Subject: Drop-out fuse cutout for 12 kV farm lines

Hello all,

We look after overhead lines in farming country and need an outdoor drop-out fuse cutout for small pole transformers and branch lines. When the link blows, the fuse holder must fall open so that the crew can see the break from the road. They open, close and lift out the holder from the ground with a hookstick, always off load. The hook needs a 25 mm opening.

Ratings: 12 kV highest voltage, 50 Hz, 100 A continuous, 6.3 kA breaking, 75 kV impulse. The air is clean and inland, from -40 to +45 °C.

It hangs from our level cross-arm bracket by one M12 bolt. Each line terminal needs an M8 stud that takes either a lug with an 8.4 mm hole or a bare conductor. It must accept our stock links, with a 12.7 mm button and 19 mm washer to IEEE C37.42. Those links may carry no more than 44 N of steady pull.

Opening must take no more than 150 N on the stick, and the cutout must stand that pull, outward and down, about 30° off plumb. One person carries it up the pole, so keep it under 6.5 kg. Closed, it must be no more than 510 mm high to fit our cartons.

We expect to buy 20,000 a year and want to pay about 32 euros each. The works that will build it has presses, machine tools, welding and assembly. It buys castings, forgings, mouldings, extrusions, ceramics, composites, springs and plating from regular suppliers.

Regards,
Line materials purchasing

---

**What the line and the crew ask**

Three loads set this design. The first is 100 A through contacts that open and close outdoors. I hold fixed conductors to 3.5 A/mm². The second is 150 N on the pull ring, far from a single M12 bolt. The third is easy to overlook: the link is also the trigger, and it may carry only 44 N.

**One insulator, held in three places**

Both live ends must be insulated from the earthed bracket, and from each other when the fuse is open. I use one porcelain body with the bracket at its middle and a live end above and below. A silicone-covered glass rod would be lighter. But porcelain with a 62 mm core, 394 mm long, comes to about 1.5 dm³ or 3.6 kg, which the 6.5 kg limit allows, and I expect it to cost less.

Cemented metal inserts would need sockets in the porcelain and a curing step. Clamps need only a plain cylinder, which suits a fired part that can't hold close fits. Three U-bolts draw pressed steel saddles onto it. Each bow is flat strip with threaded legs butt-welded on, and a moulded EPDM sleeve protects the glaze under it. At 5 N·m a nut pulls about 3.1 kN, so the bow presses with 6,250 N / (62 × 13 mm), about 8 MPa. The saddle's steel edges bear on bare glaze, at 6,250 N / (2 × 40.5 × 3.04 mm), about 25 MPa if they fit, so clamping tests must show that they don't crack it.

Each gap gets six sheds. Seven would make the cutout 505 + 2 × 23 = 551 mm high, too much for the carton. Five would save about 0.45 kg of porcelain, but leave only 97 mm of air, too short for 75 kV. With the sixth it is √(116² + 26²) = 119 mm. That also makes the holder 46 mm longer, so the buffers must take a harder fall.

The mounting arm bends down 27°, so on a level bracket the insulator leans forward and the holder falls away from it. The ring pull acts about 325 mm from the bolt. With the weight that makes some 57 N·m. Across the bolt hole a 36 × 6.35 mm arm would have a modulus of 151 mm³, hence 377 MPa if the bracket gives no support beside the bolt. Even S355 would yield there, so the arm is S355 and 10 mm thick, which gives 375 mm³ and 152 MPa.

**Catching the head from the side**

A single leaf pressing down on the cap is the obvious top contact. In 0.76 mm strip it would have to be 38 mm wide for 100 A, and its push would run down the tube into the trigger. Instead a brass nose on the upper ferrule enters between two upright jaws, which press sideways. Each jaw has a silvered beryllium copper leaf, 19 × 0.76 mm at the neck, so the pair carries 100 / 28.9 = 3.46 A/mm². A stainless spring backs each leaf. The jaws narrow behind the nose and latch it, and a keeper band props them. An 8 mm stop post takes the closing blow to the saddle. A pressed hood roofs the contact, and its fork guards the head from above.

Below, the toggle's 22 mm wide heel wipes between two more silvered jaws, 24 × 0.61 mm each, at 3.4 A/mm². Current therefore doesn't depend on the hinge.

**A trigger the link can hold**

The tube is pinned to a toggle, which hangs by trunnions in the hinge. While the link is whole, toggle and tube are locked straight. When it melts, the knuckle folds 32°, the nose sinks out of the jaws and the tube swings down.

Two kick springs start the fold. Wound 30°, each gives about 2.6 N·m at its coil, or 37 N on a peg, at a lever of 70 mm. That force acts 33 mm from the knuckle, so the pair gives about 2.4 N·m there. If the link held this directly, at the tube's axis 31 mm from the knuckle, it would carry 77 N, which is too much.

So a small flipper latches the ferrule. The latch bears 13.5 mm from the knuckle, with up to 178 N, but only 3.7 mm from the flipper's axle. That is 0.66 N·m, plus 0.19 N·m from the flipper's own spring. The link holds it on a net arm of about 21 mm, and its pull on the tube adds 31 × 3.7 / 13.5 = 8.5 mm, so it carries 29 N. After melting, the flipper swings 105° and drags the tail down the bore.

**Putting out the arc**

The link lies in a 17.5 mm bore lined with vulcanised fibre, which gives off gas in the arc. Glass cloth and epoxy wound on the liner take the pressure. The top is closed by a screwed cap, so the blast leaves at the bottom. The cap also clamps the link's head on a brass neck. The neck is turned separately and silver-brazed in, because the ferrule's nose would foul a threading tool.

**Hanging and falling**

The 13 mm trunnions can't pass the hinge's 11.5 mm throat, except where a flat reduces them to 9.5 mm. That lines up only within about 20° of the open stop, so the holder lifts out when open and stays in when closed. The fall ends on two EPDM buffers. I estimate 1.9 J in 6 mm, a mean of 320 N, which shortens the buffers by about 27%. They slope 21° and push almost square to the throat, so they don't lift the trunnions out.

**Where 32 euros goes**

At 20,000 a year progressive dies pay for themselves, so saddles, arm, hood, hinge, terminals and contact strips are all pressed. Holes stay clear of the bends. Outdoor mild steel gets about 70 µm of hot-dip zinc, and the copper terminals are tinned. Of the metal pieces, only the two ferrules and the toggle have shapes that strip, bar or wire can't give. They are investment cast in brass, with stock left on bores and contact faces. Cap and neck are turned from bar. Screws, nuts, washers, rivets and pins are bought standard parts, including the M8 short-square bolts that form the line studs.

**Building it**

The arm is welded to its saddle before galvanising. Sleeves are moulded on the finished U-bolts. Upper and lower contacts are built on their saddles, then all three clamps are tightened on the porcelain in a jig. The hinge goes under the lower nuts. The tube is wound and turned, the ferrules are bonded and pinned, and the toggle, flipper and springs follow. Last come the link, the cap and the tail, clamped under its screw. Then the holder is hung and closed.

**Check against the brief**

- Height: met, 505 mm over the terminals. Mass: about 6.3 kg by calculation, so close to the limit that it must be weighed.
- 100 A: not shown yet. Current density is 3.46 A/mm² at worst in the fixed path, but beryllium copper conducts only about half as well as copper. Temperature rise is to be tested.
- 75 kV impulse: to be tested, and the main risk. The shortest air gap is about 119 mm, from the hinge roof to the middle bow, with an estimated 228 mm along the glaze. Common figures at 12 kV are 120 and 240 mm, so both are slightly short. This suits clean air only. Before release the roof's rear edge must be cut back 5 mm, for √(116² + 31²) = 120 mm, and the sheds must be 1 mm deeper, for 12 mm more glaze and about 0.07 kg.
- 6.3 kA breaking: to be tested.
- Link pull: 29 N by calculation, to be tested. While the ring is pulled with 150 N, that adds about 1.8 N·m at the knuckle, and the link carries an estimated 45 N (4.2 × 3.7 / 13.5 + 0.19 = 1.34 N·m, on 29.5 mm). The 44 N limit is for steady pull, so the test must include this tug.
- Opening below 150 N: to be tested.
- Standing 150 N: to be tested on the bracket. By calculation the arm sees 95 MPa in its full section and 152 MPa across its hole, where S355 yields at 355 MPa. Its weld and the 3.04 mm S235 saddle are still to be calculated.
- Hookstick: met, the lifting eye is 26 mm and the pull ring passes a 26 mm circle.
- Link head, M8 studs and M12 bolt: met. The 19 mm washer has a 20 mm seat, each stud leaves 9 mm for lug or conductor, and the bolt has a 13.5 mm hole.
- Visible break: met by the 132° swing. Release with dirty contacts is to be tested.
- -40 to +45 °C: EPDM is chosen for it; the buffers are to be tested cold.
- Price: not costed, and it must be before release. Plain porcelain, pressed strip and only three castings serve it.

Two limits remain. There is no arc chute, so it must be opened off load. And nothing resets itself: each blown link means lifting the holder out and arming it again.

design.py (build123d, millimetres) builds the pieces and their assembly, and ends with product, the parts list, where each made piece names the folder of its shop programs. Its other words: bodies: what moves as one, the first standing still; joins: how the copies of a body hold; joints: a tree, each at 0 in the pose drawn; after: joints that move first; holds_by: the pair that keeps a setting, or hand, or load; lifts_off: kept on by its weight, or free to be pulled out; stops: copies that meet at the end of a range; springs: their two ends; cables: drawn only; order: each copy with the way it comes from, and how far; show: about six seconds of the product at work; stands: false if it is held, hung or bolted down; mounted: what a wall, door or bench holds; comes_out: pulls right out; tube: a soft hose that may be pinched shut; bends: pressed aside as the other moves; in_place: wound, tied or threaded where it sits; yearly: how many are made in a year; spec: the ratings, loads, sizes and flows of such a product; turn: leaves its place by turning; tools: tool points with their payload; harnesses: wires and cables with their ends, holds and runs, cut to length. Part 1 of 2:

FILE: design.py
"""Outdoor drop-out fuse cutout, 12 kV 100 A, on a clamped porcelain insulator."""
from math import asin, cos, degrees, radians, sin, tan

from build123d import *


# Strip gauges and their inside bend radii
PLATE, PLATE_R = 3.04, 3.5
SHEET, SHEET_R = 1.52, 1.6
LEAF, LEAF_R = 0.76, 4.6
CORNER_R = 2
M6_HOLE, M8_HOLE, NECK_HOLE = 6.6, 9, 8.8
BOND = 0.1  # glue line, on the diameter
STOCK, GRIND, CAST_R = 0.6, 0.45, 0.6  # castings: allowance on bored and on ground faces, radius of inside corners

# Standard parts, by thread
HEX = {6: 10, 8: 13}
NUT_H = {6: 5.2, 8: 6.8}
LOCK_D, LOCK_T = {6: 11.8, 8: 14.8}, {6: 1.6, 8: 2}
WASHER_T = 1.6

# Insulator
FOOT_Z, INSULATOR_L, CORE_R = 65, 394, 31
SHED_R, SHED_PITCH, SHEDS, SHED_GROUPS = 43, 23, 6, (54, 223)
SHED_RIM, SHED_ABOVE, SHED_BELOW = 5.5, 7, 6
RECESS_R, RECESS_DEPTH = 19, 4
LOWER_Z, MIDDLE_Z, UPPER_Z = FOOT_Z + 24, FOOT_Z + 194.5, FOOT_Z + 372

# Clamps; what sits on one is measured from the insulator's axis at the clamp's height
ROD_D, LEG_START, LEG_END, LEG_THREAD = 7.938, 24, 64, 22
BOW_R, BOW_T, BOW_W, BOW_END_W, LINING = 36, 3.42, 13, 8.5, 1.5  # the sleeve's lining under the bow
SLEEVE_R, SLEEVE_END, SLEEVE_H, SLEEVE_END_H = 38.5, 11, 16, 12
SADDLE_X, SADDLE_W, SADDLE_H, SADDLE_TIP_X, SADDLE_TIP_W = 45, 92, 32, 23, 52
ARM_T, ARM_W, ARM_KNEE, ARM_L, ARM_ANGLE, ARM_R = 10, 36, 65, 78, 27, 30
ARM_HOLE = 13.5  # ISO 273 hole for the cross-arm bracket's M12 bolt
TENON_W, CENTRE_HOLE_Z = 20, 3

# Terminals: stud M8, for a DIN 46235 lug or a bare conductor looped round it
STRAP_X, STRAP_W, STRAP_END = SADDLE_X + PLATE, 30, 13
UPPER_STUD_Z, LOWER_STUD_Z = 55, -76
CRANK_X, CRANK_Z, CRANK_SLOPE, CRANK_R, LOWER_STRAP_TOP = -4.5, -42, 10, 25, 26
WING_H = 26
CLAMP_T, CLAMP_R, CLAMP_H, CLAMP_DEPTH, STUD_L, SQUARE_L = 2.28, 2, 26, 12.5, 25, 3

# Hood and upper jaws
HOOD_W, HOOD_Z, HOOD_RISE, HOOD_FLARE_X = 50, 25, 2.5, (97, 130)
HORN_X, HORN_TOP, HORN_Y, HORN_W, HORN_R, HORN_LEAN = 164, 52, 38, 12, 6, 5
FORK_ROOT_X, BOLT_Y = 126, 17
JAW_ROOT_H, JAW_NECK_Z, JAW_NECK_H, JAW_TAPER, LEAF_TOP = 30, 0, 19, 4.5, 23
JAW_Y, WAIST_X, WAIST_Y, WAIST_ANGLE = 5, 121, 3, 20
FLARE_L, FLARE_ANGLE, JAW_RISE, JAW_TIP_R, TIP_RIVET_BACK = 25, 35, 3.5, 8.5, 8
BAND_X, BAND_W = 96, 13
POST_D, POST_END, COLLAR_D, COLLAR_T, POST_STUD_L, POST_THREAD, POST_SHANK_D = 8, 110, 12, 2, 15, 11, 5.35
JAW_PRELOAD, LOWER_JAW_PRELOAD = 8, 3  # degrees that the free jaws lean further inward than they sit

# Hinge and lower jaws
PIVOT = Vector(84, -6)
LOWER_LEAF = 0.61
HINGE_X = STRAP_X + LOWER_LEAF
HINGE_W, HINGE_TOP, HOOK_R = 48, 48, 21
ROOF_X, ROOF_NOTCH_R, BELLY_X, BEAK = (62, 124), 7, 68, (118, 35)
HINGE_BACK_Z, HOOK_TOP, THROAT_L = (-20, 27), 9.5, 33
THROAT_ANGLE, THROAT_W, TRUNNION_PLAY = 70, 11.5, 0.25
LOWER_JAW_H, LOWER_JAW_X, LOWER_JAW_R, LOWER_FLARE_L, LOWER_FLARE_ANGLE = 24, 67.5, 2.4, 4.5, 30
LOWER_JAW_Z, LOWER_ROOT_Y, LOWER_KNEE_Y, LOWER_SPRING_H = 4, 13.5, 11.45, 16
STOP_W, STOP_H = 41, 13.5
BUFFER_W, BUFFER_H, BUFFER_Y, BUFFER_Z, BUFFER_ANGLE, BUFFER_TENON = 9, 12, 12.5, -15.5, 21, 5

# Carrier, measured from the trunnions, across and along the tube
LEAN, SWING, FOLD, FLIP = 4, 132, 32, 105
HUNG = 126  # the swing at which an armed carrier hangs from its lifting eye
MOUTH, KNUCKLE, AXLE = Vector(60, 19), Vector(29, 30), Vector(19, 16)
TRUNNION_D, TRUNNION_L, SHOULDER_D, SHOULDER_PLAY = 13, 56, 15.4, 0.35
TRUNNION_FLAT = 3  # passes the hook's throat only within 20 degrees of the open stop
TOGGLE_W, CHANNEL_W, HUB_R, KNUCKLE_R, PIN_D, PIN_HOLE = 22, 16, 8.5, 6.5, 5, 4.98
RUNNING_HOLE, EAR_HOLE = 5.1, 5.15
TOGGLE_CHIN = Vector(20, 4.5)
CHIN_L, CHIN_T, CHIN_W = 13, 4, 34  # pads for the buffers
WEB_ANGLE, WEB_GAP, WEB_T = 65, 6, 3
HEEL_R, HEEL_RISE, HEEL_LEAD = 22.5, 4.5, 2  # the lower moving contact
EYE, EYE_BORE, EYE_T, EYE_STALK_W = Vector(-14, 31.5), 26, 2.5, 9  # lifting eye for the hookstick, clear of the hooks when open
DOG_SECTOR, TOOTH_R = 30, 10  # the toggle's stop, between two teeth of the lug
RING_T, RING_W = 3, 8

# Tube and ferrules, measured from the tube's mouth
TUBE_D, SPIGOT_D, FERRULE_D = 28, 25, 30
LINER_D, BORE = 20, 17.5
LOWER_FERRULE_Z, LUG_Z, LUG_W, LUG_PLAY = (3, 32), (8.5, 28), 7, 0.3
PEG_Z, PEG_D, PEG_L, PEG_BOSS_D, PEG_BOSS_Y = 22, 4, 10, 8, 17
UPPER_FERRULE_Z, UPPER_FERRULE_L = 308, 37
SOCKET_L, NECK_D, NECK_PITCH, NECK_L, NECK_BORE, NECK_FLANGE = 33, 22, 1.5, 10, 11, 2
RELIEF_D, RELIEF_W, GROOVE_D, GROOVE_W = 19.8, 2.5, 23.1, 4.15
NECK_H, SPIGOT_L = NECK_FLANGE + UPPER_FERRULE_L - SOCKET_L + NECK_L, SOCKET_L - NECK_FLANGE - 0.5
TUBE_L = UPPER_FERRULE_Z + SPIGOT_L
SEAT_Z = UPPER_FERRULE_Z + UPPER_FERRULE_L + NECK_L
RIVET_D, RIVET_HOLE, CROSS_X, CROSS_Z, CROSS_BOSS_D, CROSS_L = 3, 3.1, 13.3, 7.5, 7, 22
RING_CORNERS, RING_RADII = [(13, -2.5), (47.5, -2.5), (47.5, 23), (13, 42)], [16.5, 16.5, 15, 9]
NOSE_Z, NOSE_ROOT_Z, NOSE_TIP_W, NOSE_LEAD = (-4.5, 16), (-12.5, 4), 7, 4  # its head lies between the jaws
FLANK_TOP, CREST_W, NOSE_PLAY = 6, 3, 0.5
CAP_D, CAP_SKIRT, CAP_L, CROWN_D, CROWN_FLATS = 26, 14.5, 20.5, 22, 17
CAP_DEPTH = 11.8

# Flipper and springs
TONGUE_ANGLE, TONGUE_DROP, TONGUE_W, TONGUE_L = 12, 7.5, 9, 38.5
EAR_R, WALL_L, WALL_H = 4.9, 24, 3.2
LATCH_ARM, LATCH_DEPTH, TOE_TIP = 3.7, 2.1, 1.1  # the toe bears this far off the flipper's axle, so that the catch can't lock itself
FLIP_WIRE, FLIP_COIL_R, FLIP_COILS, FLIP_PITCH, FLIP_START, FLIP_LEG_ANGLE = 1.2, 4.5, 8, 1.22, -5.4, 71
KICK_WIRE, KICK_COIL_R, KICK_COILS, KICK_PITCH, KICK_START = 3, 10, 2, 3.1, 12.8
KICK_BEND_R, KICK_HOOK, KICK_TURN, KICK_ANGLES, KICK_REST, KICK_TIP = 5, 6, 20, (42, 18, 78), 19, 5
FAR_KICK_REST = 10
FLIP_PRELOAD, KICK_PRELOAD = 135, 30  # degrees that the springs are wound up when set

# Fuse link, 20 A, with the 12.7 button and 19 washer of IEEE C37.42
BUTTON_D, BUTTON_T, STEM_D, STEM_L, LINK_WASHER_D, LINK_WASHER_BORE = 12.7, 2, 6, 20, 19, 6.4
ELEMENT_D, STRAIN_D, STRAIN_X, ELEMENT_GAP, WIRE_DEPTH, WIRE_GRIP = 0.6, 0.8, 1.5, 50, 4, 0.05
WIRE_L, WIRES, CRIMP_PLAY = ELEMENT_GAP + 2 * WIRE_DEPTH, [(0, ELEMENT_D), (STRAIN_X, STRAIN_D)], 0.15
CRIMP_D, CRIMP_L, TAIL_D, TAIL_DEPTH = 5.5, 20, 2.6, 10
SHEATH_D, SHEATH_L, SHEATH_DROP = 7.938, 85, 5
TAIL_X, TAIL_SEAT_X, TAIL_TAP_DEPTH, TAIL_DRILL_DEPTH, TAIL_SCREW_L, TAIL_WASHER_D = -4, (-12, 4), 12, 14.5, 14, 18
TAIL_FLAT = 1.3  # the tail goes once round the screw, and the washer crushes it to this


def polar(length, angle):
    return Vector(length, 0).rotate(Axis.Z, angle)


def upright(point, y=0):
    """A point of a side view, in space."""
    return Vector(point.X, y, point.Y)


def on_latch(along, out):
    """A point measured from the flipper's axle: toward the knuckle, and out toward the tube."""
    return Vector(along, -out).rotate(Axis.Z, LATCH_ANGLE)


def both_sides(points):
    """Half an outline, completed about the sketch's x axis."""
    return [*[(x, -y) for x, y in points], *reversed(points)]


def strip(points, thickness, *radii):
    """Section of a bent strip that lies left of the points; one inside radius for all bends, or one each."""
    points = [Vector(p) for p in points]
    lefts = [(b - a).cross(c - b).Z > 0 for a, b, c in zip(points, points[1:], points[2:])]
    with BuildSketch(mode=Mode.PRIVATE) as section:
        with BuildLine():
            FilletPolyline(points, radius=[r + thickness * left for r, left in zip(radii * len(lefts), lefts)])
            offset(amount=thickness, side=Side.LEFT)
        make_face()
    return section.sketch


def edges_along(part, way, length):
    return part.edges().filter_by(Axis((0, 0, 0), way)).filter_by(lambda e: abs(e.length - length) < 0.01)


STANDING = (Align.CENTER, Align.CENTER, Align.MIN)
HANGING = (Align.CENTER, Align.CENTER, Align.MAX)
TO_FRONT, TO_BACK, TO_NEAR, TO_FLOOR = Rot(0, 90, 0), Rot(0, -90, 0), Rot(90, 0, 0), Rot(180, 0, 0)
LOWER, MIDDLE, UPPER = Pos(0, 0, LOWER_Z), Pos(0, 0, MIDDLE_Z) * Rot(0, 0, 180), Pos(0, 0, UPPER_Z)
CARRIER = LOWER * Pos(upright(PIVOT)) * Rot(0, LEAN, 0)
TUBE = CARRIER * Pos(upright(MOUTH))
HEAD = TUBE * Pos(0, 0, UPPER_FERRULE_Z)
LINK = TUBE * Pos(0, 0, SEAT_Z + LEAF)
CRIMP = LINK * Pos(0, 0, -STEM_L - ELEMENT_GAP)
FLIPPER = CARRIER * Pos(upright(AXLE))

HOOD_X = STRAP_X + 2 * LEAF
WAIST = Vector(WAIST_X + (JAW_Y - WAIST_Y) / tan(radians(WAIST_ANGLE)), WAIST_Y)
FLARE_ROOT = WAIST + polar(LEAF_R, FLARE_ANGLE)
ARM_HOLE_AT = Vector(ARM_KNEE, -ARM_T / 2) + polar(ARM_L - ARM_W / 2, -ARM_ANGLE)
DOG_ANGLE, FLAT_ANGLE, CHIN_ANGLE = WEB_ANGLE + 90, THROAT_ANGLE - 90 + SWING + LEAN, SWING + LEAN - BUFFER_ANGLE - 90
LATCH_ANGLE = (KNUCKLE - AXLE).get_angle(Vector(1, 0))
BOW_MID_R, BOW_END = CORE_R + LINING + BOW_T / 2, Vector(LEG_START, BOW_R)
BOW_SPLAY = BOW_END.get_angle(Vector(1, 0)) - degrees(asin(BOW_MID_R / BOW_END.length))
TOGGLE_BROW = KNUCKLE + polar(KNUCKLE_R, -30)
TOGGLE_CROWN = KNUCKLE + polar(WEB_GAP + WEB_T + (AXLE - KNUCKLE).dot(polar(1, DOG_ANGLE)), DOG_ANGLE)
BACK_ANGLE = (TOGGLE_CROWN - Vector(0, HUB_R)).get_angle(Vector(1, 0))

# Spring legs, as long as it takes to reach what they press on
SPLAY = radians(FLIP_LEG_ANGLE - WEB_ANGLE)
FLIP_BACK_LEG = (WEB_GAP - (FLIP_COIL_R + FLIP_WIRE / 2) * cos(SPLAY)) / sin(SPLAY)
FLIP_FRONT_LEG = (TONGUE_DROP - (FLIP_COIL_R + FLIP_WIRE / 2) * cos(radians(TONGUE_ANGLE))) / sin(radians(TONGUE_ANGLE))
FLIP_WRAP = 360 * FLIP_COILS + 180 - FLIP_LEG_ANGLE
FLIP_L = FLIP_PITCH * FLIP_WRAP / 360
KICK_SHANK = (KICK_WIRE / 2 + (Vector(0, HUB_R) - polar(KICK_COIL_R, KICK_TURN)).dot(polar(1, BACK_ANGLE + 90))) / cos(radians(BACK_ANGLE - KICK_TURN))
KICK_SEAT = MOUTH + Vector(0, PEG_Z) + polar((PEG_D + KICK_WIRE) / 2, KICK_ANGLES[1] - 90)
KICK_KNEE = polar(KICK_COIL_R + KICK_BEND_R, KICK_TURN) + polar(2 * KICK_BEND_R, KICK_ANGLES[0] - 90)
KICK_LEG = ((KICK_SEAT - KICK_KNEE).dot(polar(1, KICK_ANGLES[1] + 90)) - KICK_BEND_R) / sin(radians(KICK_ANGLES[0] - KICK_ANGLES[1]))
PEG_Y = GROOVE_D / 2 + PEG_L


def make_insulator():
    with BuildPart() as insulator:
        with BuildSketch(Plane.XZ) as half:
            Rectangle(CORE_R, INSULATOR_L, align=Align.MIN)
            with Locations([(0, first + i * SHED_PITCH) for first in SHED_GROUPS for i in range(SHEDS)]):
                Polygon((CORE_R, -SHED_BELOW), (SHED_R, -SHED_RIM / 2), (SHED_R, SHED_RIM / 2), (CORE_R, SHED_ABOVE))
            with Locations((0, INSULATOR_L)):
                Trapezoid(2 * RECESS_R, RECESS_DEPTH, 45, rotation=180, align=(Align.CENTER, Align.MIN), mode=Mode.SUBTRACT)
            fillet(half.vertices().filter_by(lambda v: v.X > 1), 3.5)
        revolve(axis=Axis.Z)
    return insulator.part


def bow_line():
    with BuildLine(mode=Mode.PRIVATE) as line:
        tail = Line(BOW_END, polar(BOW_MID_R, 90 + BOW_SPLAY))
        arc = JernArc(tail @ 1, tail % 1, BOW_MID_R, 180 - 2 * BOW_SPLAY)
        Line(arc @ 1, (LEG_START, -BOW_R))
    return line.wire()


def make_bow():
    with BuildPart() as bow:
        with BuildSketch():
            trace(bow_line().edges(), BOW_T)
        extrude(amount=BOW_W, both=True)
        with BuildSketch(Plane.XZ):
            Polygon(both_sides([(-SLEEVE_R, BOW_W / 2), (LEG_START, BOW_END_W / 2)]))
        extrude(amount=2 * BOW_R, both=True, mode=Mode.INTERSECT)
    return bow.part


def make_bow_leg():
    with BuildPart() as leg:
        Cylinder(ROD_D / 2, LEG_END - LEG_START, align=HANGING)
        Cylinder(8 / 2, LEG_THREAD, align=HANGING)
    return leg.part


def make_sleeve():
    # Cushions the glaze: 8 MPa under the bow with the nuts at 5 Nm
    with BuildPart() as sleeve:
        with BuildSketch():
            for radius, mode in ((SLEEVE_R, Mode.ADD), (CORE_R, Mode.SUBTRACT)):
                with Locations((SLEEVE_R / 2, 0)):
                    SlotCenterToCenter(SLEEVE_R, 2 * radius, mode=mode)
        extrude(amount=SLEEVE_H, both=True)
        with BuildSketch(Plane.XZ):
            Polygon(both_sides([(-SLEEVE_R - 1, SLEEVE_H / 2), (SLEEVE_END, SLEEVE_END_H / 2)]))
        extrude(amount=2 * SLEEVE_R, both=True, mode=Mode.INTERSECT)
        fillet(sleeve.edges().filter_by(lambda e: abs(e.center().Z) > 1 and e.center().X < SLEEVE_END - 1), 2.5)
        add(make_bow(), mode=Mode.SUBTRACT)
    return sleeve.part


def make_saddle(for_arm=False):
    heel_x = SADDLE_X - PLATE - PLATE_R - CORNER_R
    with BuildPart() as saddle:
        with BuildSketch(Plane.XZ):
            add(strip(both_sides([(SADDLE_TIP_X, SADDLE_H / 2), (SADDLE_X, SADDLE_H / 2)]), PLATE, PLATE_R))
        extrude(amount=SADDLE_W / 2, both=True)
        with BuildSketch() as plan:
            Polygon(both_sides([(SADDLE_TIP_X, SADDLE_TIP_W / 2), (heel_x, SADDLE_W / 2), (SADDLE_X, SADDLE_W / 2)]))
            Circle(CORE_R, mode=Mode.SUBTRACT)
            fillet(plan.vertices().filter_by(lambda v: v.X < SADDLE_X - 1 and abs(v.Y) > 1), CORNER_R)
        extrude(amount=SADDLE_H, both=True, mode=Mode.INTERSECT)
        with BuildSketch(Plane.YZ.offset(SADDLE_X)):
            with GridLocations(2 * BOW_R, 0, 2, 1):
                Circle(M8_HOLE / 2)
            if for_arm:
                RectangleRounded(TENON_W + 0.6, ARM_T + 0.4, 0.5)
            else:
                with Locations((-BOLT_Y, 0), (0, CENTRE_HOLE_Z), (BOLT_Y, 0)):
                    Circle(M6_HOLE / 2)
        extrude(amount=-PLATE, mode=Mode.SUBTRACT)
    return saddle.part


def make_arm_saddle():
    return make_saddle(for_arm=True)


def make_mounting_arm():
    knee = Vector(ARM_KNEE, -ARM_T / 2)
    normal = upright(polar(1, 90 - ARM_ANGLE))
    with BuildPart() as arm:
        with BuildSketch(Plane.XZ):
            add(strip([(SADDLE_X, knee.Y), knee, knee + polar(ARM_L, -ARM_ANGLE)], ARM_T, ARM_R))
        extrude(amount=ARM_W / 2, both=True)
        fillet(edges_along(arm, normal, ARM_T).group_by(Axis.X)[-1], 12)
        with BuildSketch(Plane.YZ.offset(SADDLE_X)):
            Rectangle(TENON_W, ARM_T)
        extrude(amount=-PLATE)
        with Locations(Plane(upright(ARM_HOLE_AT), z_dir=normal)):
            Hole(ARM_HOLE / 2)
    return arm.part


def make_upper_terminal():
    with BuildPart() as terminal:
        with BuildSketch(Plane.YZ.offset(SADDLE_X)) as outline:
            Rectangle(HOOD_W, JAW_ROOT_H)
            Rectangle(STRAP_W, UPPER_STUD_Z + STRAP_END, align=(Align.CENTER, Align.MIN))
            fillet(outline.vertices(), 2 * CORNER_R)
            with Locations((-BOLT_Y, 0), (0, CENTRE_HOLE_Z), (BOLT_Y, 0)):
                Circle(M6_HOLE / 2, mode=Mode.SUBTRACT)
            with Locations((0, UPPER_STUD_Z)):
                RectangleRounded(NECK_HOLE, NECK_HOLE, 1, mode=Mode.SUBTRACT)
        extrude(amount=PLATE)
    return terminal.part


def make_lower_terminal():
    elbow_z = CRANK_Z - (SADDLE_X - CRANK_X) * tan(radians(CRANK_SLOPE))
    run = [(SADDLE_X, LOWER_STRAP_TOP), (SADDLE_X, CRANK_Z), (CRANK_X, elbow_z), (CRANK_X, LOWER_STUD_Z - STRAP_END)]
    with BuildPart() as terminal:
        with BuildSketch(Plane.XZ):
            add(strip(run, PLATE, CRANK_R, PLATE_R))
        extrude(amount=STRAP_W / 2, both=True)
        with BuildSketch(Plane.YZ.offset(SADDLE_X)):
            Rectangle(SADDLE_W, WING_H)
        extrude(amount=PLATE)
        fillet(edges_along(terminal, (1, 0, 0), PLATE).filter_by(lambda e: not LOWER_STUD_Z < e.center().Z < -WING_H / 2 - 1), 2 * CORNER_R)
        with BuildSketch(Plane.YZ):
            with Locations((0, CENTRE_HOLE_Z)):
                Circle(M6_HOLE / 2)
            with GridLocations(2 * BOW_R, 0, 2, 1):
                Circle(M8_HOLE / 2)
            with Locations((0, LOWER_STUD_Z)):
                RectangleRounded(NECK_HOLE, NECK_HOLE, 1)
        extrude(amount=STRAP_X, both=True, mode=Mode.SUBTRACT)
    return terminal.part


def make_conductor_clamp():
    # Its ears straddle the terminal and keep the conductor under the plate
    half, ear = STRAP_W / 2 + CLAMP_R + CLAMP_T, CLAMP_T - CLAMP_DEPTH
    with BuildPart() as clamp:
        with BuildSketch(Plane.YZ):
            add(strip([(half, ear), (half, CLAMP_T), (-half, CLAMP_T), (-half, ear)], CLAMP_T, CLAMP_R))
        extrude(amount=CLAMP_H / 2, both=True)
        fillet(clamp.edges().filter_by(Axis.Y).group_by(Axis.Z)[0], 2 * CORNER_R)
        with BuildSketch():
            Circle(M8_HOLE / 2)
        extrude(amount=CLAMP_T, mode=Mode.SUBTRACT)
    return clamp.part


def make_hood():
    outer, inner = HORN_Y + HORN_W / 2, HORN_Y - HORN_W / 2
    horn_root = Vector(HORN_X + PLATE, HOOD_Z + HOOD_RISE)
    horn_tip = horn_root + polar(HORN_TOP - HOOD_Z, 90 - HORN_LEAN)
    with BuildPart() as hood:
        with BuildSketch(Plane.XZ):
            add(strip([(HOOD_X + PLATE, -JAW_ROOT_H / 2), (HOOD_X + PLATE, HOOD_Z), horn_root, horn_tip], PLATE, PLATE_R, HORN_R))
        extrude(amount=outer, both=True)
        with BuildSketch() as plan:
            Polygon(both_sides([(0, HOOD_W / 2), (HOOD_FLARE_X[0], HOOD_W / 2), (HOOD_FLARE_X[1], outer), (horn_tip.X + 1, outer)]))
            fillet(plan.vertices().filter_by_position(Axis.X, *HOOD_FLARE_X), 20)
            with Locations((FORK_ROOT_X, 0)):
                RectangleRounded(HORN_X, 2 * inner, 28, align=(Align.MIN, Align.CENTER), mode=Mode.SUBTRACT)
        extrude(amount=2 * HORN_TOP, both=True, mode=Mode.INTERSECT)
        fillet(edges_along(hood, upright(polar(1, -HORN_LEAN)), PLATE).group_by(Axis.Z)[-1], HORN_W / 2 - 1)
        with BuildSketch(Plane.YZ.offset(HOOD_X)):  # the foot straddles the jaws and clamps their flanges
            RectangleRounded(2 * (JAW_Y + 2 * LEAF + LEAF_R) - 1, JAW_ROOT_H + 1, 1)
            with GridLocations(2 * BOLT_Y, 0, 2, 1):
                Circle(M6_HOLE / 2)
        extrude(amount=PLATE, mode=Mode.SUBTRACT)
    return hood.part


def tip_rivet_place(side):
    at = FLARE_ROOT + polar(FLARE_L - TIP_RIVET_BACK, FLARE_ANGLE)
    inward = polar(1, FLARE_ANGLE - 90)
    return Plane((at.X, side * at.Y, JAW_NECK_Z + JAW_NECK_H / 2 + JAW_RISE), z_dir=(inward.X, side * inward.Y, 0)).location


def make_upper_ply(side, backing):
    """One ply of an upper jaw: the contact leaf, or the backing spring outside it."""
    run = [(STRAP_X, HOOD_W / 2), (STRAP_X, JAW_Y), (WAIST_X, JAW_Y), WAIST, FLARE_ROOT]
    leaf = strip(run, LEAF, LEAF_R + LEAF, LEAF_R, LEAF_R + LEAF)
    root, low, high = JAW_ROOT_H / 2, JAW_NECK_Z, JAW_NECK_Z + JAW_NECK_H
    start, slit = HOOD_X + PLATE + PLATE_R, low - SHEET - SHEET_R - 0.4
    front = BAND_X + BAND_W + 0.5
    tooth = [(front + 4, high), (front + 2, LEAF_TOP), (front, LEAF_TOP), (front, high)]  # keeps the band from sliding forward
    crest = [(BAND_X, high)] if backing else [*tooth, (BAND_X, high), (BAND_X, LEAF_TOP), (start, LEAF_TOP)]
    with BuildPart() as ply:
        with BuildSketch():
            add(strip(run, 2 * LEAF, LEAF_R) - leaf if backing else leaf)
        extrude(amount=JAW_ROOT_H, both=True)
        with BuildSketch(Plane.XZ) as outline:
            Polygon((0, -root), (start, -root), (BAND_X - 2, JAW_TAPER - root), (BAND_X + 6, slit), (BAND_X, slit), (BAND_X, low),
                    (HORN_X, low), (HORN_X, high), *crest, (start, root), (0, root))
            fillet(outline.vertices().filter_by_position(Axis.X, start, BAND_X + 6), 0.8)
        extrude(amount=HOOD_W, both=True, mode=Mode.INTERSECT)
        with BuildSketch(Plane(FLARE_ROOT, polar(1, FLARE_ANGLE), polar(1, FLARE_ANGLE - 90)).offset(-LEAF * backing)) as flare:
            Polygon((0, low), (FLARE_L, low + JAW_RISE), (FLARE_L, high + JAW_RISE), (0, high))
            fillet(flare.vertices().group_by(Axis.X)[-1], JAW_TIP_R)
        extrude(amount=-LEAF)
        with Locations(Pos(STRAP_X, BOLT_Y) * TO_FRONT):
            Hole(M6_HOLE / 2, PLATE)
        with Locations(tip_rivet_place(1)):
            Hole(RIVET_HOLE / 2, PLATE)
        if side < 0:
            mirror(about=Plane.XZ, mode=Mode.REPLACE)
    return ply.part


def make_near_contact_leaf():
    return make_upper_ply(-1, backing=False)


def make_far_contact_leaf():
    return make_upper_ply(1, backing=False)


def make_near_backing_spring():
    return make_upper_ply(-1, backing=True)


def make_far_backing_spring():
    return make_upper_ply(1, backing=True)


def make_keeper_band(closed=True):
    # Props the jaws close behind the nose, so that their waist latches it
    y, z = JAW_Y + 2 * LEAF + SHEET, JAW_NECK_H / 2 + SHEET_R + SHEET
    tab = y - 1.6
    leg = [(y - tab, -z), (y, -z), (y, z)] if closed else [(y, 1.9 * SHEET - z - tab), (y, z)]
    with BuildPart() as band:
        with BuildSketch(Plane.YZ):
            add(strip([*leg, *[(-a, b) for a, b in reversed(leg)]], SHEET, SHEET_R))
        extrude(amount=BAND_W)
    return band.part


def make_stop_post():
    # Takes the closing blow straight to the saddle; the open jaws rest on its sides
    with BuildPart() as post:
        Cylinder(POST_D / 2, POST_END - STRAP_X, align=STANDING)
        chamfer(post.edges().sort_by(Axis.Z)[-1], 0.3)
        Cylinder(COLLAR_D / 2, COLLAR_T, align=STANDING)
        Cylinder(POST_SHANK_D / 2, POST_STUD_L, align=HANGING)
        with Locations((0, 0, -POST_STUD_L)):
            Cylinder(6 / 2, POST_THREAD, align=STANDING)
    return post.part


def make_hinge():
    half, eave = HINGE_W / 2, HINGE_TOP - PLATE - PLATE_R
    back = HINGE_X + PLATE + PLATE_R + 0.5
    pocket_r = TRUNNION_D / 2 + TRUNNION_PLAY
    ramp = PIVOT + polar(pocket_r, THROAT_ANGLE + 90)
    lip = ramp + polar(THROAT_W, THROAT_ANGLE - 90)
    front, bottom = PIVOT.X + HOOK_R, PIVOT.Y - HOOK_R
    with BuildPart() as hinge:
        with BuildSketch(Plane.XZ.offset(half)):
            with BuildLine():
                FilletPolyline((back, HINGE_BACK_Z[0]), (BELLY_X, bottom), (front, bottom), (front, HOOK_TOP),
                               lip + polar((HOOK_TOP - lip.Y) / sin(radians(THROAT_ANGLE)), THROAT_ANGLE), lip, radius=[35, HOOK_R, 6, 5])
                Line(lip, ramp)
                FilletPolyline(ramp, ramp + polar(THROAT_L, THROAT_ANGLE), BEAK, (ROOF_X[1], eave), radius=12)
                Polyline((ROOF_X[1], eave), (ROOF_X[0], eave), (back, HINGE_BACK_Z[1]), (back, HINGE_BACK_Z[0]))
            make_face()
            with Locations(PIVOT):
                Circle(pocket_r, mode=Mode.SUBTRACT)
        extrude(amount=-PLATE)
        with BuildSketch(Plane.XY.offset(HINGE_BACK_Z[0])):
            add(strip([(back, PLATE - half), (HINGE_X, PLATE - half), (HINGE_X, -SADDLE_W / 2)], PLATE, PLATE_R))
        extrude(amount=HINGE_BACK_Z[1] - HINGE_BACK_Z[0])
        fillet(hinge.edges().filter_by(Axis.X).group_by(Axis.Y)[0], 10)
        with Locations(Pos(HINGE_X, -BOW_R) * TO_FRONT):
            Hole(M8_HOLE / 2)
        mirror(about=Plane.XZ)
        with BuildSketch(Plane.YZ.offset(ROOF_X[0])):
            add(strip([(half, 0), (half, HINGE_TOP), (-half, HINGE_TOP), (-half, 0)], PLATE, PLATE_R))
            split(bisect_by=Plane.ZX.offset(eave))
        extrude(amount=ROOF_X[1] - ROOF_X[0])
        with Locations((ROOF_X[1], 0, HINGE_TOP)):
            Hole(ROOF_NOTCH_R, PLATE)
    return hinge.part


def lower_jaw_run():
    knee = Vector(LOWER_JAW_X, LOWER_KNEE_Y)
    return [knee + polar(LOWER_FLARE_L, LOWER_FLARE_ANGLE), knee, Vector(STRAP_X, LOWER_ROOT_Y)]


def make_lower_contact():
    # Two jaws whose crowns wipe the sides of the toggle's heel
    run = lower_jaw_run()
    flare_r = LEAF_R + LOWER_LEAF
    with BuildPart() as contact:
        with BuildSketch():
            add(strip([*run, *[(p.X, -p.Y) for p in reversed(run)]], LOWER_LEAF, flare_r, LOWER_JAW_R, LOWER_JAW_R, flare_r))
        extrude(amount=LOWER_JAW_H / 2, both=True)
        with Locations(Pos(0, 0, CENTRE_HOLE_Z - LOWER_JAW_Z) * TO_FRONT):
            Hole(M6_HOLE / 2, LEG_END)
    return contact.part


def make_lower_backing_spring():
    # Clamped under a foot of the hinge
    with BuildPart() as spring:
        with BuildSketch():
            add(strip([(STRAP_X, BOW_R), *reversed(lower_jaw_run())], LOWER_LEAF, LEAF_R))
        extrude(amount=LOWER_SPRING_H / 2, both=True)
        with BuildSketch(Plane.YZ.offset(STRAP_X)), Locations((HINGE_W / 2, 0)):
            RectangleRounded((SADDLE_W - HINGE_W) / 2, WING_H, 2 * CORNER_R, align=(Align.MIN, Align.CENTER))
        extrude(amount=LOWER_LEAF)
        with Locations(Pos(STRAP_X, BOW_R) * TO_FRONT):
            Hole(M8_HOLE / 2)
    return spring.part


def make_stop_plate():
    # Clamps the lower contact, and has a window for the tenon of each buffer
    top = LOWER_JAW_Z + LOWER_JAW_H / 2
    with BuildPart() as plate:
        with BuildSketch(Plane.YZ.offset(HINGE_X)) as outline:
            with Locations((0, BUFFER_Z)):
                Rectangle(2 * (LOWER_ROOT_Y - LOWER_JAW_R - 1), top - BUFFER_Z, align=(Align.CENTER, Align.MIN))
                Rectangle(STOP_W, STOP_H)
                fillet(outline.vertices(), 0.8 * CORNER_R)
                with GridLocations(2 * BUFFER_Y, 0, 2, 1):
                    Rectangle(BUFFER_W, BUFFER_TENON, mode=Mode.SUBTRACT)
            with Locations((0, CENTRE_HOLE_Z)):
                Circle(M6_HOLE / 2, mode=Mode.SUBTRACT)
        extrude(amount=PLATE)
    return plate.part


def make_buffer():
    # The pair takes the carrier's 1.9 J fall in 6 mm; they push down as well, which keeps the trunnions in their pockets
    foot, slope = HINGE_X + PLATE, tan(radians(BUFFER_ANGLE))
    chin = PIVOT + TOGGLE_CHIN.rotate(Axis.Z, -LEAN - SWING)
    low, high = (chin + polar(side * BUFFER_H / 2, 90 - BUFFER_ANGLE) for side in (-1, 1))
    with BuildPart() as buffer:
        with BuildSketch():
            Polygon(low, high, *[(foot, p.Y + (p.X - foot) * slope) for p in (high, low)])
            with Locations((foot, BUFFER_Z)):
                Rectangle(PLATE, BUFFER_TENON, align=(Align.MAX, Align.CENTER))
        extrude(amount=BUFFER_W / 2, both=True)
    return buffer.part


def toggle_channel():
    """Room for the flipper and the ferrule's lug; its back is the flipper's stop."""
    dog = [KNUCKLE + polar(KNUCKLE_R + 0.5, a) for a in (DOG_ANGLE, DOG_ANGLE + DOG_SECTOR)]
    web = Axis(AXLE + polar(WEB_GAP, DOG_ANGLE), polar(1, WEB_ANGLE))
    top, foot = (AXLE + Vector(x, -TONGUE_DROP - SHEET).rotate(Axis.Z, TONGUE_ANGLE - FLIP) for x in (-1, TONGUE_L))
    with BuildPart(mode=Mode.PRIVATE) as channel:
        with BuildSketch(Plane.XZ):
            Polygon(foot, (MOUTH.X, foot.Y), (MOUTH.X, MOUTH.X), (TOGGLE_CROWN.X, MOUTH.X), TOGGLE_CROWN, *dog,
                    web.intersect(Axis(KNUCKLE, dog[1] - KNUCKLE)), web.position + web.direction * 3, top)
        extrude(amount=CHANNEL_W / 2, both=True)
        fillet(channel.edges().filter_by(Plane.XZ), CAST_R)
    return channel.part


def make_toggle(cast=False):
    chin = [TOGGLE_CHIN + polar(side * CHIN_L / 2, CHIN_ANGLE) for side in (-1, 1)]
    seat_back, seat_front = ((x, -HUB_R) for x in TAIL_SEAT_X)
    with BuildPart() as toggle:
        with BuildSketch(Plane.XZ):
            Polygon(seat_back, seat_front, *chin, TOGGLE_BROW, KNUCKLE + polar(KNUCKLE_R, 95), TOGGLE_CROWN, (0, HUB_R), (TAIL_SEAT_X[0], HUB_R))
            with Locations(KNUCKLE):
                Circle(KNUCKLE_R)
        extrude(amount=TOGGLE_W / 2, both=True)
        chamfer(toggle.edges().filter_by(Axis((0, 0, 0), upright(polar(1, BACK_ANGLE)))), 1.5)  # for the kick springs' hooks
        with BuildSketch(Plane.XZ), Locations(Location(TOGGLE_CHIN, CHIN_ANGLE)):
            RectangleRounded(CHIN_L, CHIN_T, 1, align=(Align.CENTER, Align.MIN))
        extrude(amount=CHIN_W / 2, both=True)
        add(toggle_channel(), mode=Mode.SUBTRACT)
        with BuildPart() as heel:
            with BuildSketch(Plane.XZ):
                Polygon(seat_back, (TAIL_SEAT_X[0], HUB_R), (-HEEL_R - 1, HUB_R), (-HEEL_R - 1, HEEL_RISE - HUB_R))
                Circle(HEEL_R, mode=Mode.INTERSECT)
            extrude(amount=TOGGLE_W / 2 + GRIND * cast, both=True)
            chamfer(heel.edges().filter_by(GeomType.CIRCLE), HEEL_LEAD + GRIND * cast)
        with BuildSketch(Plane.XZ) as eye:
            SlotCenterPoint(EYE / 2, EYE, EYE_STALK_W)
            with Locations(EYE):
                Circle(EYE_BORE / 2 + EYE_T)
                fillet(eye.vertices().sort_by_distance(EYE / 2)[:2], 4)
                Circle(EYE_BORE / 2, mode=Mode.SUBTRACT)
        extrude(amount=RING_W / 2, both=True)
        fillet(toggle.edges(Select.NEW), CAST_R)
        Cylinder(SHOULDER_D / 2, HINGE_W - 2 * (PLATE + SHOULDER_PLAY), rotation=(90, 0, 0))
        fillet(toggle.edges(Select.NEW), CAST_R)
        chamfer(toggle.edges().filter_by(lambda e: abs(e.center().Y) > CHIN_W / 2 + 1), 0.5)
        with BuildSketch(Plane.XZ):
            Circle(TRUNNION_D / 2)
            split(bisect_by=Plane(polar(TRUNNION_FLAT, FLAT_ANGLE), z_dir=polar(-1, FLAT_ANGLE)))
        extrude(amount=TRUNNION_L / 2, both=True)
        if not cast:
            with Locations(Plane.XZ), Locations(KNUCKLE, AXLE):
                Hole(PIN_HOLE / 2)
            with Locations(Pos(TAIL_X, 0, -HUB_R) * TO_FLOOR):
                Hole(6 / 2, TAIL_TAP_DEPTH)
                Hole(5 / 2, TAIL_DRILL_DEPTH)
    return toggle.part


def make_flipper():
    # A catch on each wall latches the ferrule's toe, and keeps most of the kick springs' load off the link
    half, floor = TONGUE_W / 2 + SHEET_R + SHEET, -TONGUE_DROP - SHEET
    root, crest = LATCH_ARM - 1.2, LATCH_ARM + LATCH_DEPTH
    catch = [on_latch(*p).rotate(Axis.Z, -TONGUE_ANGLE) for p in ((crest, KNUCKLE_R + 3), (crest, KNUCKLE_R), (root, KNUCKLE_R), (root, 0))]
    with BuildPart() as flipper:
        with BuildSketch(Plane.YZ):
            add(strip([(-half, EAR_R + 1), (-half, floor), (half, floor), (half, EAR_R + 1)], SHEET, SHEET_R))
        extrude(amount=WALL_L, both=True)
        with BuildSketch(Plane.XZ):
            Polygon((0, 0), (0, floor), (WALL_L, floor), (WALL_L, WALL_H - TONGUE_DROP), *catch)
            Circle(EAR_R)
            Circle(EAR_HOLE / 2, mode=Mode.SUBTRACT)
        extrude(amount=half, both=True, mode=Mode.INTERSECT)
        with BuildSketch(Plane.XY.offset(floor)), Locations((TONGUE_L, 0)):
            Rectangle(TONGUE_L - WALL_L, TONGUE_W, align=(Align.MAX, Align.CENTER))
            Circle(TAIL_D / 2 + 0.7, mode=Mode.SUBTRACT)  # the notch keeps the tail on the tip
        extrude(amount=SHEET)
    return flipper.part


def make_flipper_spring():
    # Wound tighter as the flipper is set
    with BuildPart() as spring:
        with BuildLine() as path:
            coil = Helix(FLIP_PITCH, FLIP_L, FLIP_COIL_R)
            back = Line(coil @ 0 - Vector(0, FLIP_BACK_LEG), coil @ 0)
            Line(coil @ 1, coil @ 1 + polar(FLIP_FRONT_LEG, 90 + FLIP_WRAP))
        with BuildSketch(Plane(back @ 0, z_dir=back % 0)):
            Circle(FLIP_WIRE / 2)
        sweep(path=path.wire(), is_frenet=True)
    return spring.part


def make_kick_spring(rest_l=KICK_REST):
    # Hooked over the toggle and under a peg of the ferrule, it folds the toggle once the flipper lets go
    rise, rest, tip = (angle - KICK_TURN for angle in KICK_ANGLES)
    with BuildPart() as spring:
        with BuildLine(Plane.XY.offset(KICK_COILS * KICK_PITCH), mode=Mode.PRIVATE) as leg:
            run = JernArc((KICK_COIL_R, 0), (0, -1), KICK_BEND_R, 90 + rise)
            run = PolarLine(run @ 1, KICK_LEG, rise)
            run = JernArc(run @ 1, run % 1, KICK_BEND_R, rest - rise)
            run = PolarLine(run @ 1, rest_l, rest)
            run = JernArc(run @ 1, run % 1, KICK_BEND_R, tip - rest)
            PolarLine(run @ 1, KICK_TIP, tip)
        with BuildLine() as path:
            hook = FilletPolyline((KICK_COIL_R, KICK_SHANK, -KICK_BEND_R - KICK_HOOK), (KICK_COIL_R, KICK_SHANK, 0), (KICK_COIL_R, 0, 0), radius=KICK_BEND_R)
            Helix(KICK_PITCH, KICK_COILS * KICK_PITCH, KICK_COIL_R, lefthand=True)
            add(leg.line)
        with BuildSketch(Plane(hook @ 0, z_dir=hook % 0)):
            Circle(KICK_WIRE / 2)
        sweep(path=path.wire(), is_frenet=True)
    return spring.part


def make_far_kick_spring():
    # The other hand, behind the ferrule
    return make_kick_spring(FAR_KICK_REST).mirror(Plane.XY)


def ring(outside, bore, length):
    with BuildPart() as piece:
        Cylinder(outside / 2, length, align=STANDING)
        Hole(bore / 2)
    return piece.part


def make_fuse_tube():
    with BuildPart() as tube:
        Cylinder(SPIGOT_D / 2 - BOND / 2, TUBE_L, align=STANDING)
        chamfer(tube.edges().filter_by(GeomType.CIRCLE), 0.5)
        with Locations((0, 0, LOWER_FERRULE_Z[1])):
            Cylinder(TUBE_D / 2, UPPER_FERRULE_Z - LOWER_FERRULE_Z[1], align=STANDING)
        Hole(LINER_D / 2)
        with BuildSketch(Plane.XZ), Locations((GROOVE_D / 2, PEG_Z), (GROOVE_D / 2, UPPER_FERRULE_Z + CROSS_Z)):
            Rectangle(RIVET_D, GROOVE_W, align=(Align.MIN, Align.CENTER))  # grooves for the pegs and the cross rivets
        revolve(axis=Axis.Z, mode=Mode.SUBTRACT)
    return tube.part


def make_liner():
    # The tube's wet glass cloth is wound straight onto it
    return ring(LINER_D - BOND, BORE, TUBE_L)


def make_lower_ferrule(cast=False):
    eye, span = KNUCKLE - MOUTH, (KNUCKLE - AXLE).length
    shut, folded = DOG_ANGLE + DOG_SECTOR, DOG_ANGLE - FOLD
    with BuildPart() as ferrule:
        with Locations((0, 0, LOWER_FERRULE_Z[0])):
            Cylinder(FERRULE_D / 2, LOWER_FERRULE_Z[1] - LOWER_FERRULE_Z[0], align=STANDING)
        chamfer(ferrule.edges().filter_by(GeomType.CIRCLE), 0.8)
        with BuildSketch(Plane.XZ):
            Polygon(eye + polar(KNUCKLE_R, -70), (-20, LUG_Z[0]), (0, LUG_Z[0]), (0, LUG_Z[1]), (-20, LUG_Z[1]), eye + polar(TOOTH_R, folded), eye)
        extrude(amount=LUG_W / 2, both=True)
        fillet(ferrule.edges(Select.NEW), 2 * CAST_R)
        with BuildSketch(Plane.XZ):
            with Locations(eye):  # this tooth takes the end of the fall, so it is as wide as the eye
                Circle(KNUCKLE_R)
                Polygon((0, 0), polar(TOOTH_R, shut), polar(TOOTH_R, shut + 20), polar(KNUCKLE_R, shut + 65))
            with Locations(AXLE - MOUTH):  # the toe that the flipper latches
                Polygon(on_latch(LATCH_ARM, KNUCKLE_R - TOE_TIP), on_latch(LATCH_ARM, KNUCKLE_R), on_latch(span, KNUCKLE_R), on_latch(span - KNUCKLE_R + 1, 0))
        extrude(amount=CHANNEL_W / 2 - LUG_PLAY, both=True)
        with Locations(Pos(0, 0, PEG_Z) * TO_NEAR):
            Cylinder(PEG_BOSS_D / 2, 2 * PEG_BOSS_Y)
        fillet(ferrule.edges(Select.NEW), CAST_R)
        Hole(SPIGOT_D / 2 - STOCK * cast)
        if not cast:
            with Locations(Plane.XZ), Locations(eye):
                Hole(RUNNING_HOLE / 2)
            with Locations(Pos(0, 0, PEG_Z) * TO_NEAR):
                Hole(PEG_D / 2)
    return ferrule.part


def make_upper_ferrule(cast=False):
    tip, axis, flank = POST_END, HEAD.position.X, JAW_Y + GRIND * cast
    run_on = (flank - JAW_Y) / tan(radians(WAIST_ANGLE))
    with BuildPart() as nose:  # drawn where it lies in the jaws
        with BuildSketch():
            Polygon(both_sides([(tip, NOSE_TIP_W / 2), (tip + NOSE_LEAD + run_on, flank), (WAIST_X - NOSE_PLAY - run_on, flank),
                                (WAIST.X - NOSE_PLAY, WAIST_Y), (axis, WAIST_Y)]))
        extrude(amount=JAW_ROOT_H, both=True)
        with BuildSketch(Plane.XZ) as side:
            Polygon((tip, NOSE_Z[0]), (WAIST.X - 2, NOSE_Z[0]), (axis - FERRULE_D / 2 + 2, NOSE_ROOT_Z[0]), (axis - FERRULE_D / 2 + 4, NOSE_ROOT_Z[1]),
                    (WAIST.X - 1, NOSE_ROOT_Z[1]), (WAIST.X - 3, NOSE_Z[1]), (tip, NOSE_Z[1]))
            fillet(side.vertices().filter_by(lambda v: v.X < WAIST.X and v.Y > 0), CORNER_R)
        extrude(amount=flank, both=True, mode=Mode.INTERSECT)
        with BuildSketch(Plane.YZ):  # the crest finds the jaws' flares; as the nose sinks, the jaws squeeze its taper out
            Polygon((JAW_Y, FLANK_TOP), (2 * JAW_Y - CREST_W / 2, 2 * FLANK_TOP - NOSE_Z[1]), (2 * JAW_Y, NOSE_Z[1]), (CREST_W / 2, NOSE_Z[1]))
            mirror(about=Plane.YZ)
        extrude(amount=axis, mode=Mode.SUBTRACT)
    with BuildPart() as ferrule:
        Cylinder(FERRULE_D / 2, UPPER_FERRULE_L, align=STANDING)
        chamfer(ferrule.edges().filter_by(GeomType.CIRCLE), 0.8)
        add(HEAD.inverse() * UPPER * nose.part)
        fillet(ferrule.edges(Select.NEW), CAST_R)
        with BuildPart() as pull_ring:
            with BuildSketch(Plane.XZ):
                with BuildLine():
                    FilletPolyline(RING_CORNERS, radius=RING_RADII, close=True)
                offset(make_face(), amount=-RING_T, mode=Mode.SUBTRACT)
            extrude(amount=RING_W / 2, both=True)
            fillet(pull_ring.edges().filter_by(Plane.XZ), 1.2)
        with Locations(Pos(0, 0, CROSS_Z) * TO_NEAR), GridLocations(2 * CROSS_X, 0, 2, 1):
            Cylinder(CROSS_BOSS_D / 2, CROSS_L)
            if not cast:
                Hole(RIVET_HOLE / 2)
        Hole(SPIGOT_D / 2 - STOCK * cast, SOCKET_L - STOCK * cast)
        Hole((NECK_D + BOND) / 2 - STOCK * cast)
    return ferrule.part


def make_neck():
    # The link's seat; brazed in, as the ferrule's nose would foul the threading tool
    with BuildPart() as neck:
        Cylinder(NECK_D / 2, NECK_H, align=HANGING)
        chamfer(neck.edges().sort_by(Axis.Z)[-1], 1)
        with Locations((0, 0, -NECK_H)):
            Cylinder(SPIGOT_D / 2 - 0.5, NECK_FLANGE, align=STANDING)
        with Locations((0, 0, -NECK_L)):
            add(ring(SPIGOT_D, RELIEF_D, RELIEF_W), mode=Mode.SUBTRACT)
        Hole(NECK_BORE / 2)
    return neck.part


def make_cap():
    with BuildPart() as cap:
        Cylinder(CAP_D / 2, CAP_SKIRT, align=STANDING)
        chamfer(cap.edges().filter_by(GeomType.CIRCLE), 0.5)
        Cylinder(CROWN_D / 2, CAP_L, align=STANDING)
        chamfer(cap.edges().sort_by(Axis.Z)[-1], 0.5)
        Hole(NECK_D / 2, CAP_DEPTH)
        with Locations((0, 0, CAP_SKIRT)), GridLocations(0, CROWN_FLATS + CAP_D, 1, 2):
            Box(CAP_D, CAP_D, CAP_L, align=STANDING, mode=Mode.SUBTRACT)
    return cap.part


def wire_holes(crimped):
    """Drilled clear of the wires, then crimped shut on them."""
    with BuildPart(mode=Mode.PRIVATE) as holes:
        for x, d in WIRES:
            with Locations((x, 0)):
                Cylinder((d - WIRE_GRIP if crimped else d + CRIMP_PLAY) / 2, 2 * WIRE_DEPTH)
    return holes.part


def make_link_button(crimped=True):
    with BuildPart() as button:
        Cylinder(BUTTON_D / 2, BUTTON_T, align=STANDING)
        Cylinder(STEM_D / 2, STEM_L, align=HANGING)
        with Locations((0, 0, -STEM_L)):
            add(wire_holes(crimped), mode=Mode.SUBTRACT)
    return button.part


def make_link_washer():
    return ring(LINK_WASHER_D, LINK_WASHER_BORE, LEAF)


def make_link_wire(d):
    with BuildPart() as wire:
        Cylinder(d / 2, WIRE_L, align=STANDING)
    return wire.part


def make_fuse_element():
    return make_link_wire(ELEMENT_D)


def make_strain_wire():
    return make_link_wire(STRAIN_D)


def make_tail_crimp(crimped=True):
    with BuildPart() as crimp:
        Cylinder((CRIMP_D if crimped else CRIMP_D + CRIMP_PLAY) / 2, CRIMP_L, align=HANGING)
        chamfer(crimp.edges().sort_by(Axis.Z)[0], 0.3)
        add(wire_holes(crimped), mode=Mode.SUBTRACT)
        with Locations((0, 0, -CRIMP_L)):
            Hole(TAIL_D / 2 + (-CRIMP_PLAY if crimped else CRIMP_PLAY), TAIL_DEPTH)
    return crimp.part


def make_link_sheath():
    return ring(SHEATH_D, STEM_D + BOND, SHEATH_L)


def hexagon(d, height):
    with BuildPart() as head:
        Cylinder(HEX[d] / 2 / cos(radians(30)), height, align=STANDING)
        chamfer(head.edges().filter_by(GeomType.CIRCLE), d / 10)
        with BuildSketch():
            RegularPolygon(HEX[d] / 2, 6, major_radius=False)
        extrude(amount=height, mode=Mode.INTERSECT)
    return head.part


def make_nut(d):
    with BuildPart() as nut:
        add(hexagon(d, NUT_H[d]))
        Hole(d / 2)
    return nut.part


def make_bolt(length):
    with BuildPart() as bolt:
        add(hexagon(6, 4))
        Cylinder(6 / 2, length, align=HANGING)
    return bolt.part


def make_spring_washer(d):
    with BuildPart() as washer:
        add(ring(LOCK_D[d], d + 0.2, LOCK_T[d]))
        Box(0.6, d, d, rotation=(0, 20, 0), align=(Align.CENTER, Align.MAX, Align.CENTER), mode=Mode.SUBTRACT)
    return washer.part


def round_head(d, length, head_d, head_h):
    with BuildPart() as pin:
        with BuildSketch(Plane.XZ):
            with BuildLine():
                shank = Polyline((0, head_h), (0, -length), (d / 2, -length), (d / 2, 0), (head_d / 2, 0))
                TangentArc(shank @ 0, shank @ 1, tangent=(1, 0))
            make_face()
        revolve(axis=Axis.Z)
    return pin.part


def make_rivet(d, grip):
    with BuildPart() as rivet:
        add(round_head(d, grip / 2, 1.75 * d, 0.6 * d))
        mirror(about=Plane.XY.offset(-grip / 2))
    return rivet.part


def make_pivot_pin():
    with BuildPart() as pin:
        Cylinder(PIN_D / 2, TOGGLE_W, align=STANDING)
        chamfer(pin.edges().filter_by(GeomType.CIRCLE), 0.5)
    return pin.part


def make_carriage_bolt():
    # Its short square stays inside the terminal, so that a lug lies flat on the tinned face
    with BuildPart() as bolt:
        add(round_head(8, STUD_L, 18, 4.8))
        Box(8, 8, SQUARE_L, align=HANGING)
    return bolt.part

# Faces on which washers and nuts stack up
UPPER_STUD = UPPER * Pos(SADDLE_X, 0, UPPER_STUD_Z) * TO_BACK
LOWER_STUD = LOWER * Pos(CRANK_X + PLATE, 0, LOWER_STUD_Z) * TO_FRONT
M8_SEATS = [clamp * Pos(x, y) * TO_FRONT for clamp, x in ((MIDDLE, SADDLE_X), (UPPER, SADDLE_X), (LOWER, HINGE_X + PLATE)) for y in (-BOW_R, BOW_R)]
M8_SEATS += [stud * Pos(0, 0, CLAMP_T) for stud in (UPPER_STUD, LOWER_STUD)]
M6_STACKS = [(UPPER, HOOD_X + PLATE, -BOLT_Y), (UPPER, HOOD_X + PLATE, BOLT_Y), (LOWER * Pos(0, 0, CENTRE_HOLE_Z), HINGE_X + PLATE, 0)]
POST_SEAT = UPPER * Pos(SADDLE_X - PLATE, 0, CENTRE_HOLE_Z) * TO_BACK
TAIL_SEAT = CARRIER * Pos(TAIL_X, 0, -HUB_R - TAIL_FLAT) * TO_FLOOR
LEGS = [Pos(LEG_END, y) * TO_FRONT for y in (-BOW_R, BOW_R)]

if __name__ == "__main__":
    bow, leg, sleeve, saddle, clamp = make_bow(), make_bow_leg(), make_sleeve(), make_saddle(), make_conductor_clamp()
    lower_spring, carriage_bolt = make_lower_backing_spring(), make_carriage_bolt()
    washer, lock_washer, nut = ring(16, 8.4, WASHER_T), make_spring_washer(8), make_nut(8)
    assembly = Compound(children=[
        Pos(0, 0, FOOT_Z) * make_insulator(),  # Insulator-1
        *[place * bow for place in (MIDDLE, UPPER, LOWER)],  # Bow
        *[place * side * leg for place in (MIDDLE, UPPER, LOWER) for side in LEGS],  # Bow leg
        *[place * sleeve for place in (MIDDLE, UPPER, LOWER)],  # Sleeve
        *[place * saddle for place in (UPPER, LOWER)],  # Saddle
        MIDDLE * make_arm_saddle(),  # Arm saddle-1
        MIDDLE * make_mounting_arm(),  # Mounting arm-1
        UPPER * make_upper_terminal(),  # Upper terminal-1
        UPPER * make_hood(),  # Hood-1
        UPPER * make_near_contact_leaf(),  # Near contact leaf-1
        UPPER * make_far_contact_leaf(),  # Far contact leaf-1
        UPPER * make_near_backing_spring(),  # Near backing spring-1
        UPPER * make_far_backing_spring(),  # Far backing spring-1
        *[UPPER * tip_rivet_place(side) * make_rivet(RIVET_D, 2 * LEAF) for side in (-1, 1)],  # Tip rivet
        UPPER * Pos(BAND_X, 0, JAW_NECK_Z + JAW_NECK_H / 2) * make_keeper_band(),  # Keeper band-1
        UPPER * Pos(STRAP_X, 0, CENTRE_HOLE_Z) * TO_FRONT * make_stop_post(),  # Stop post-1
        LOWER * make_lower_terminal(),  # Lower terminal-1
        LOWER * make_hinge(),  # Hinge-1
        LOWER * Pos(0, 0, LOWER_JAW_Z) * make_lower_contact(),  # Lower contact-1
        *[LOWER * Rot(turn, 0, 0) * lower_spring for turn in (180, 0)],  # Lower backing spring
        LOWER * make_stop_plate(),  # Stop plate-1
        *[LOWER * Pos(0, y) * TO_NEAR * make_buffer() for y in (-BUFFER_Y, BUFFER_Y)],  # Buffer
        *[stud * clamp for stud in (UPPER_STUD, LOWER_STUD)],  # Conductor clamp
        *[stud * Pos(0, 0, -PLATE) * TO_FLOOR * carriage_bolt for stud in (UPPER_STUD, LOWER_STUD)],  # Terminal bolt
        *[seat * washer for seat in M8_SEATS],  # Washer M8
        *[seat * Pos(0, 0, WASHER_T) * lock_washer for seat in M8_SEATS],  # Spring washer M8
        *[seat * Pos(0, 0, WASHER_T + LOCK_T[8]) * nut for seat in M8_SEATS],  # Nut M8
        *[place * Pos(x, y) * TO_FRONT * make_spring_washer(6) for place, x, y in M6_STACKS],  # Spring washer M6
        *[place * Pos(x + LOCK_T[6], y) * TO_FRONT * make_bolt(20) for place, x, y in M6_STACKS],  # Contact bolt
        *[place * Pos(SADDLE_X - PLATE, y) * TO_BACK * make_nut(6) for place, x, y in M6_STACKS],  # Nut M6
        CARRIER * make_toggle(),  # Toggle-1
        *[CARRIER * Pos(upright(at, TOGGLE_W / 2)) * TO_NEAR * make_pivot_pin() for at in (AXLE, KNUCKLE)],  # Pivot pin
        FLIPPER * Rot(0, -TONGUE_ANGLE, 0) * make_flipper(),  # Flipper-1
        FLIPPER * TO_NEAR * Pos(0, 0, FLIP_START) * Rot(0, 0, 90 + FLIP_LEG_ANGLE) * make_flipper_spring(),  # Flipper spring-1
        CARRIER * TO_NEAR * Pos(0, 0, KICK_START) * Rot(0, 0, KICK_TURN) * make_kick_spring(),  # Kick spring-1
        CARRIER * TO_NEAR * Pos(0, 0, -KICK_START) * Rot(0, 0, KICK_TURN) * make_far_kick_spring(),  # Far kick spring-1
        TAIL_SEAT * ring(TAIL_WASHER_D, 6.4, WASHER_T),  # Tail washer-1
        TAIL_SEAT * Pos(0, 0, WASHER_T) * make_spring_washer(6),  # Spring washer M6-4
        TAIL_SEAT * Pos(0, 0, WASHER_T + LOCK_T[6]) * make_bolt(TAIL_SCREW_L),  # Tail screw-1
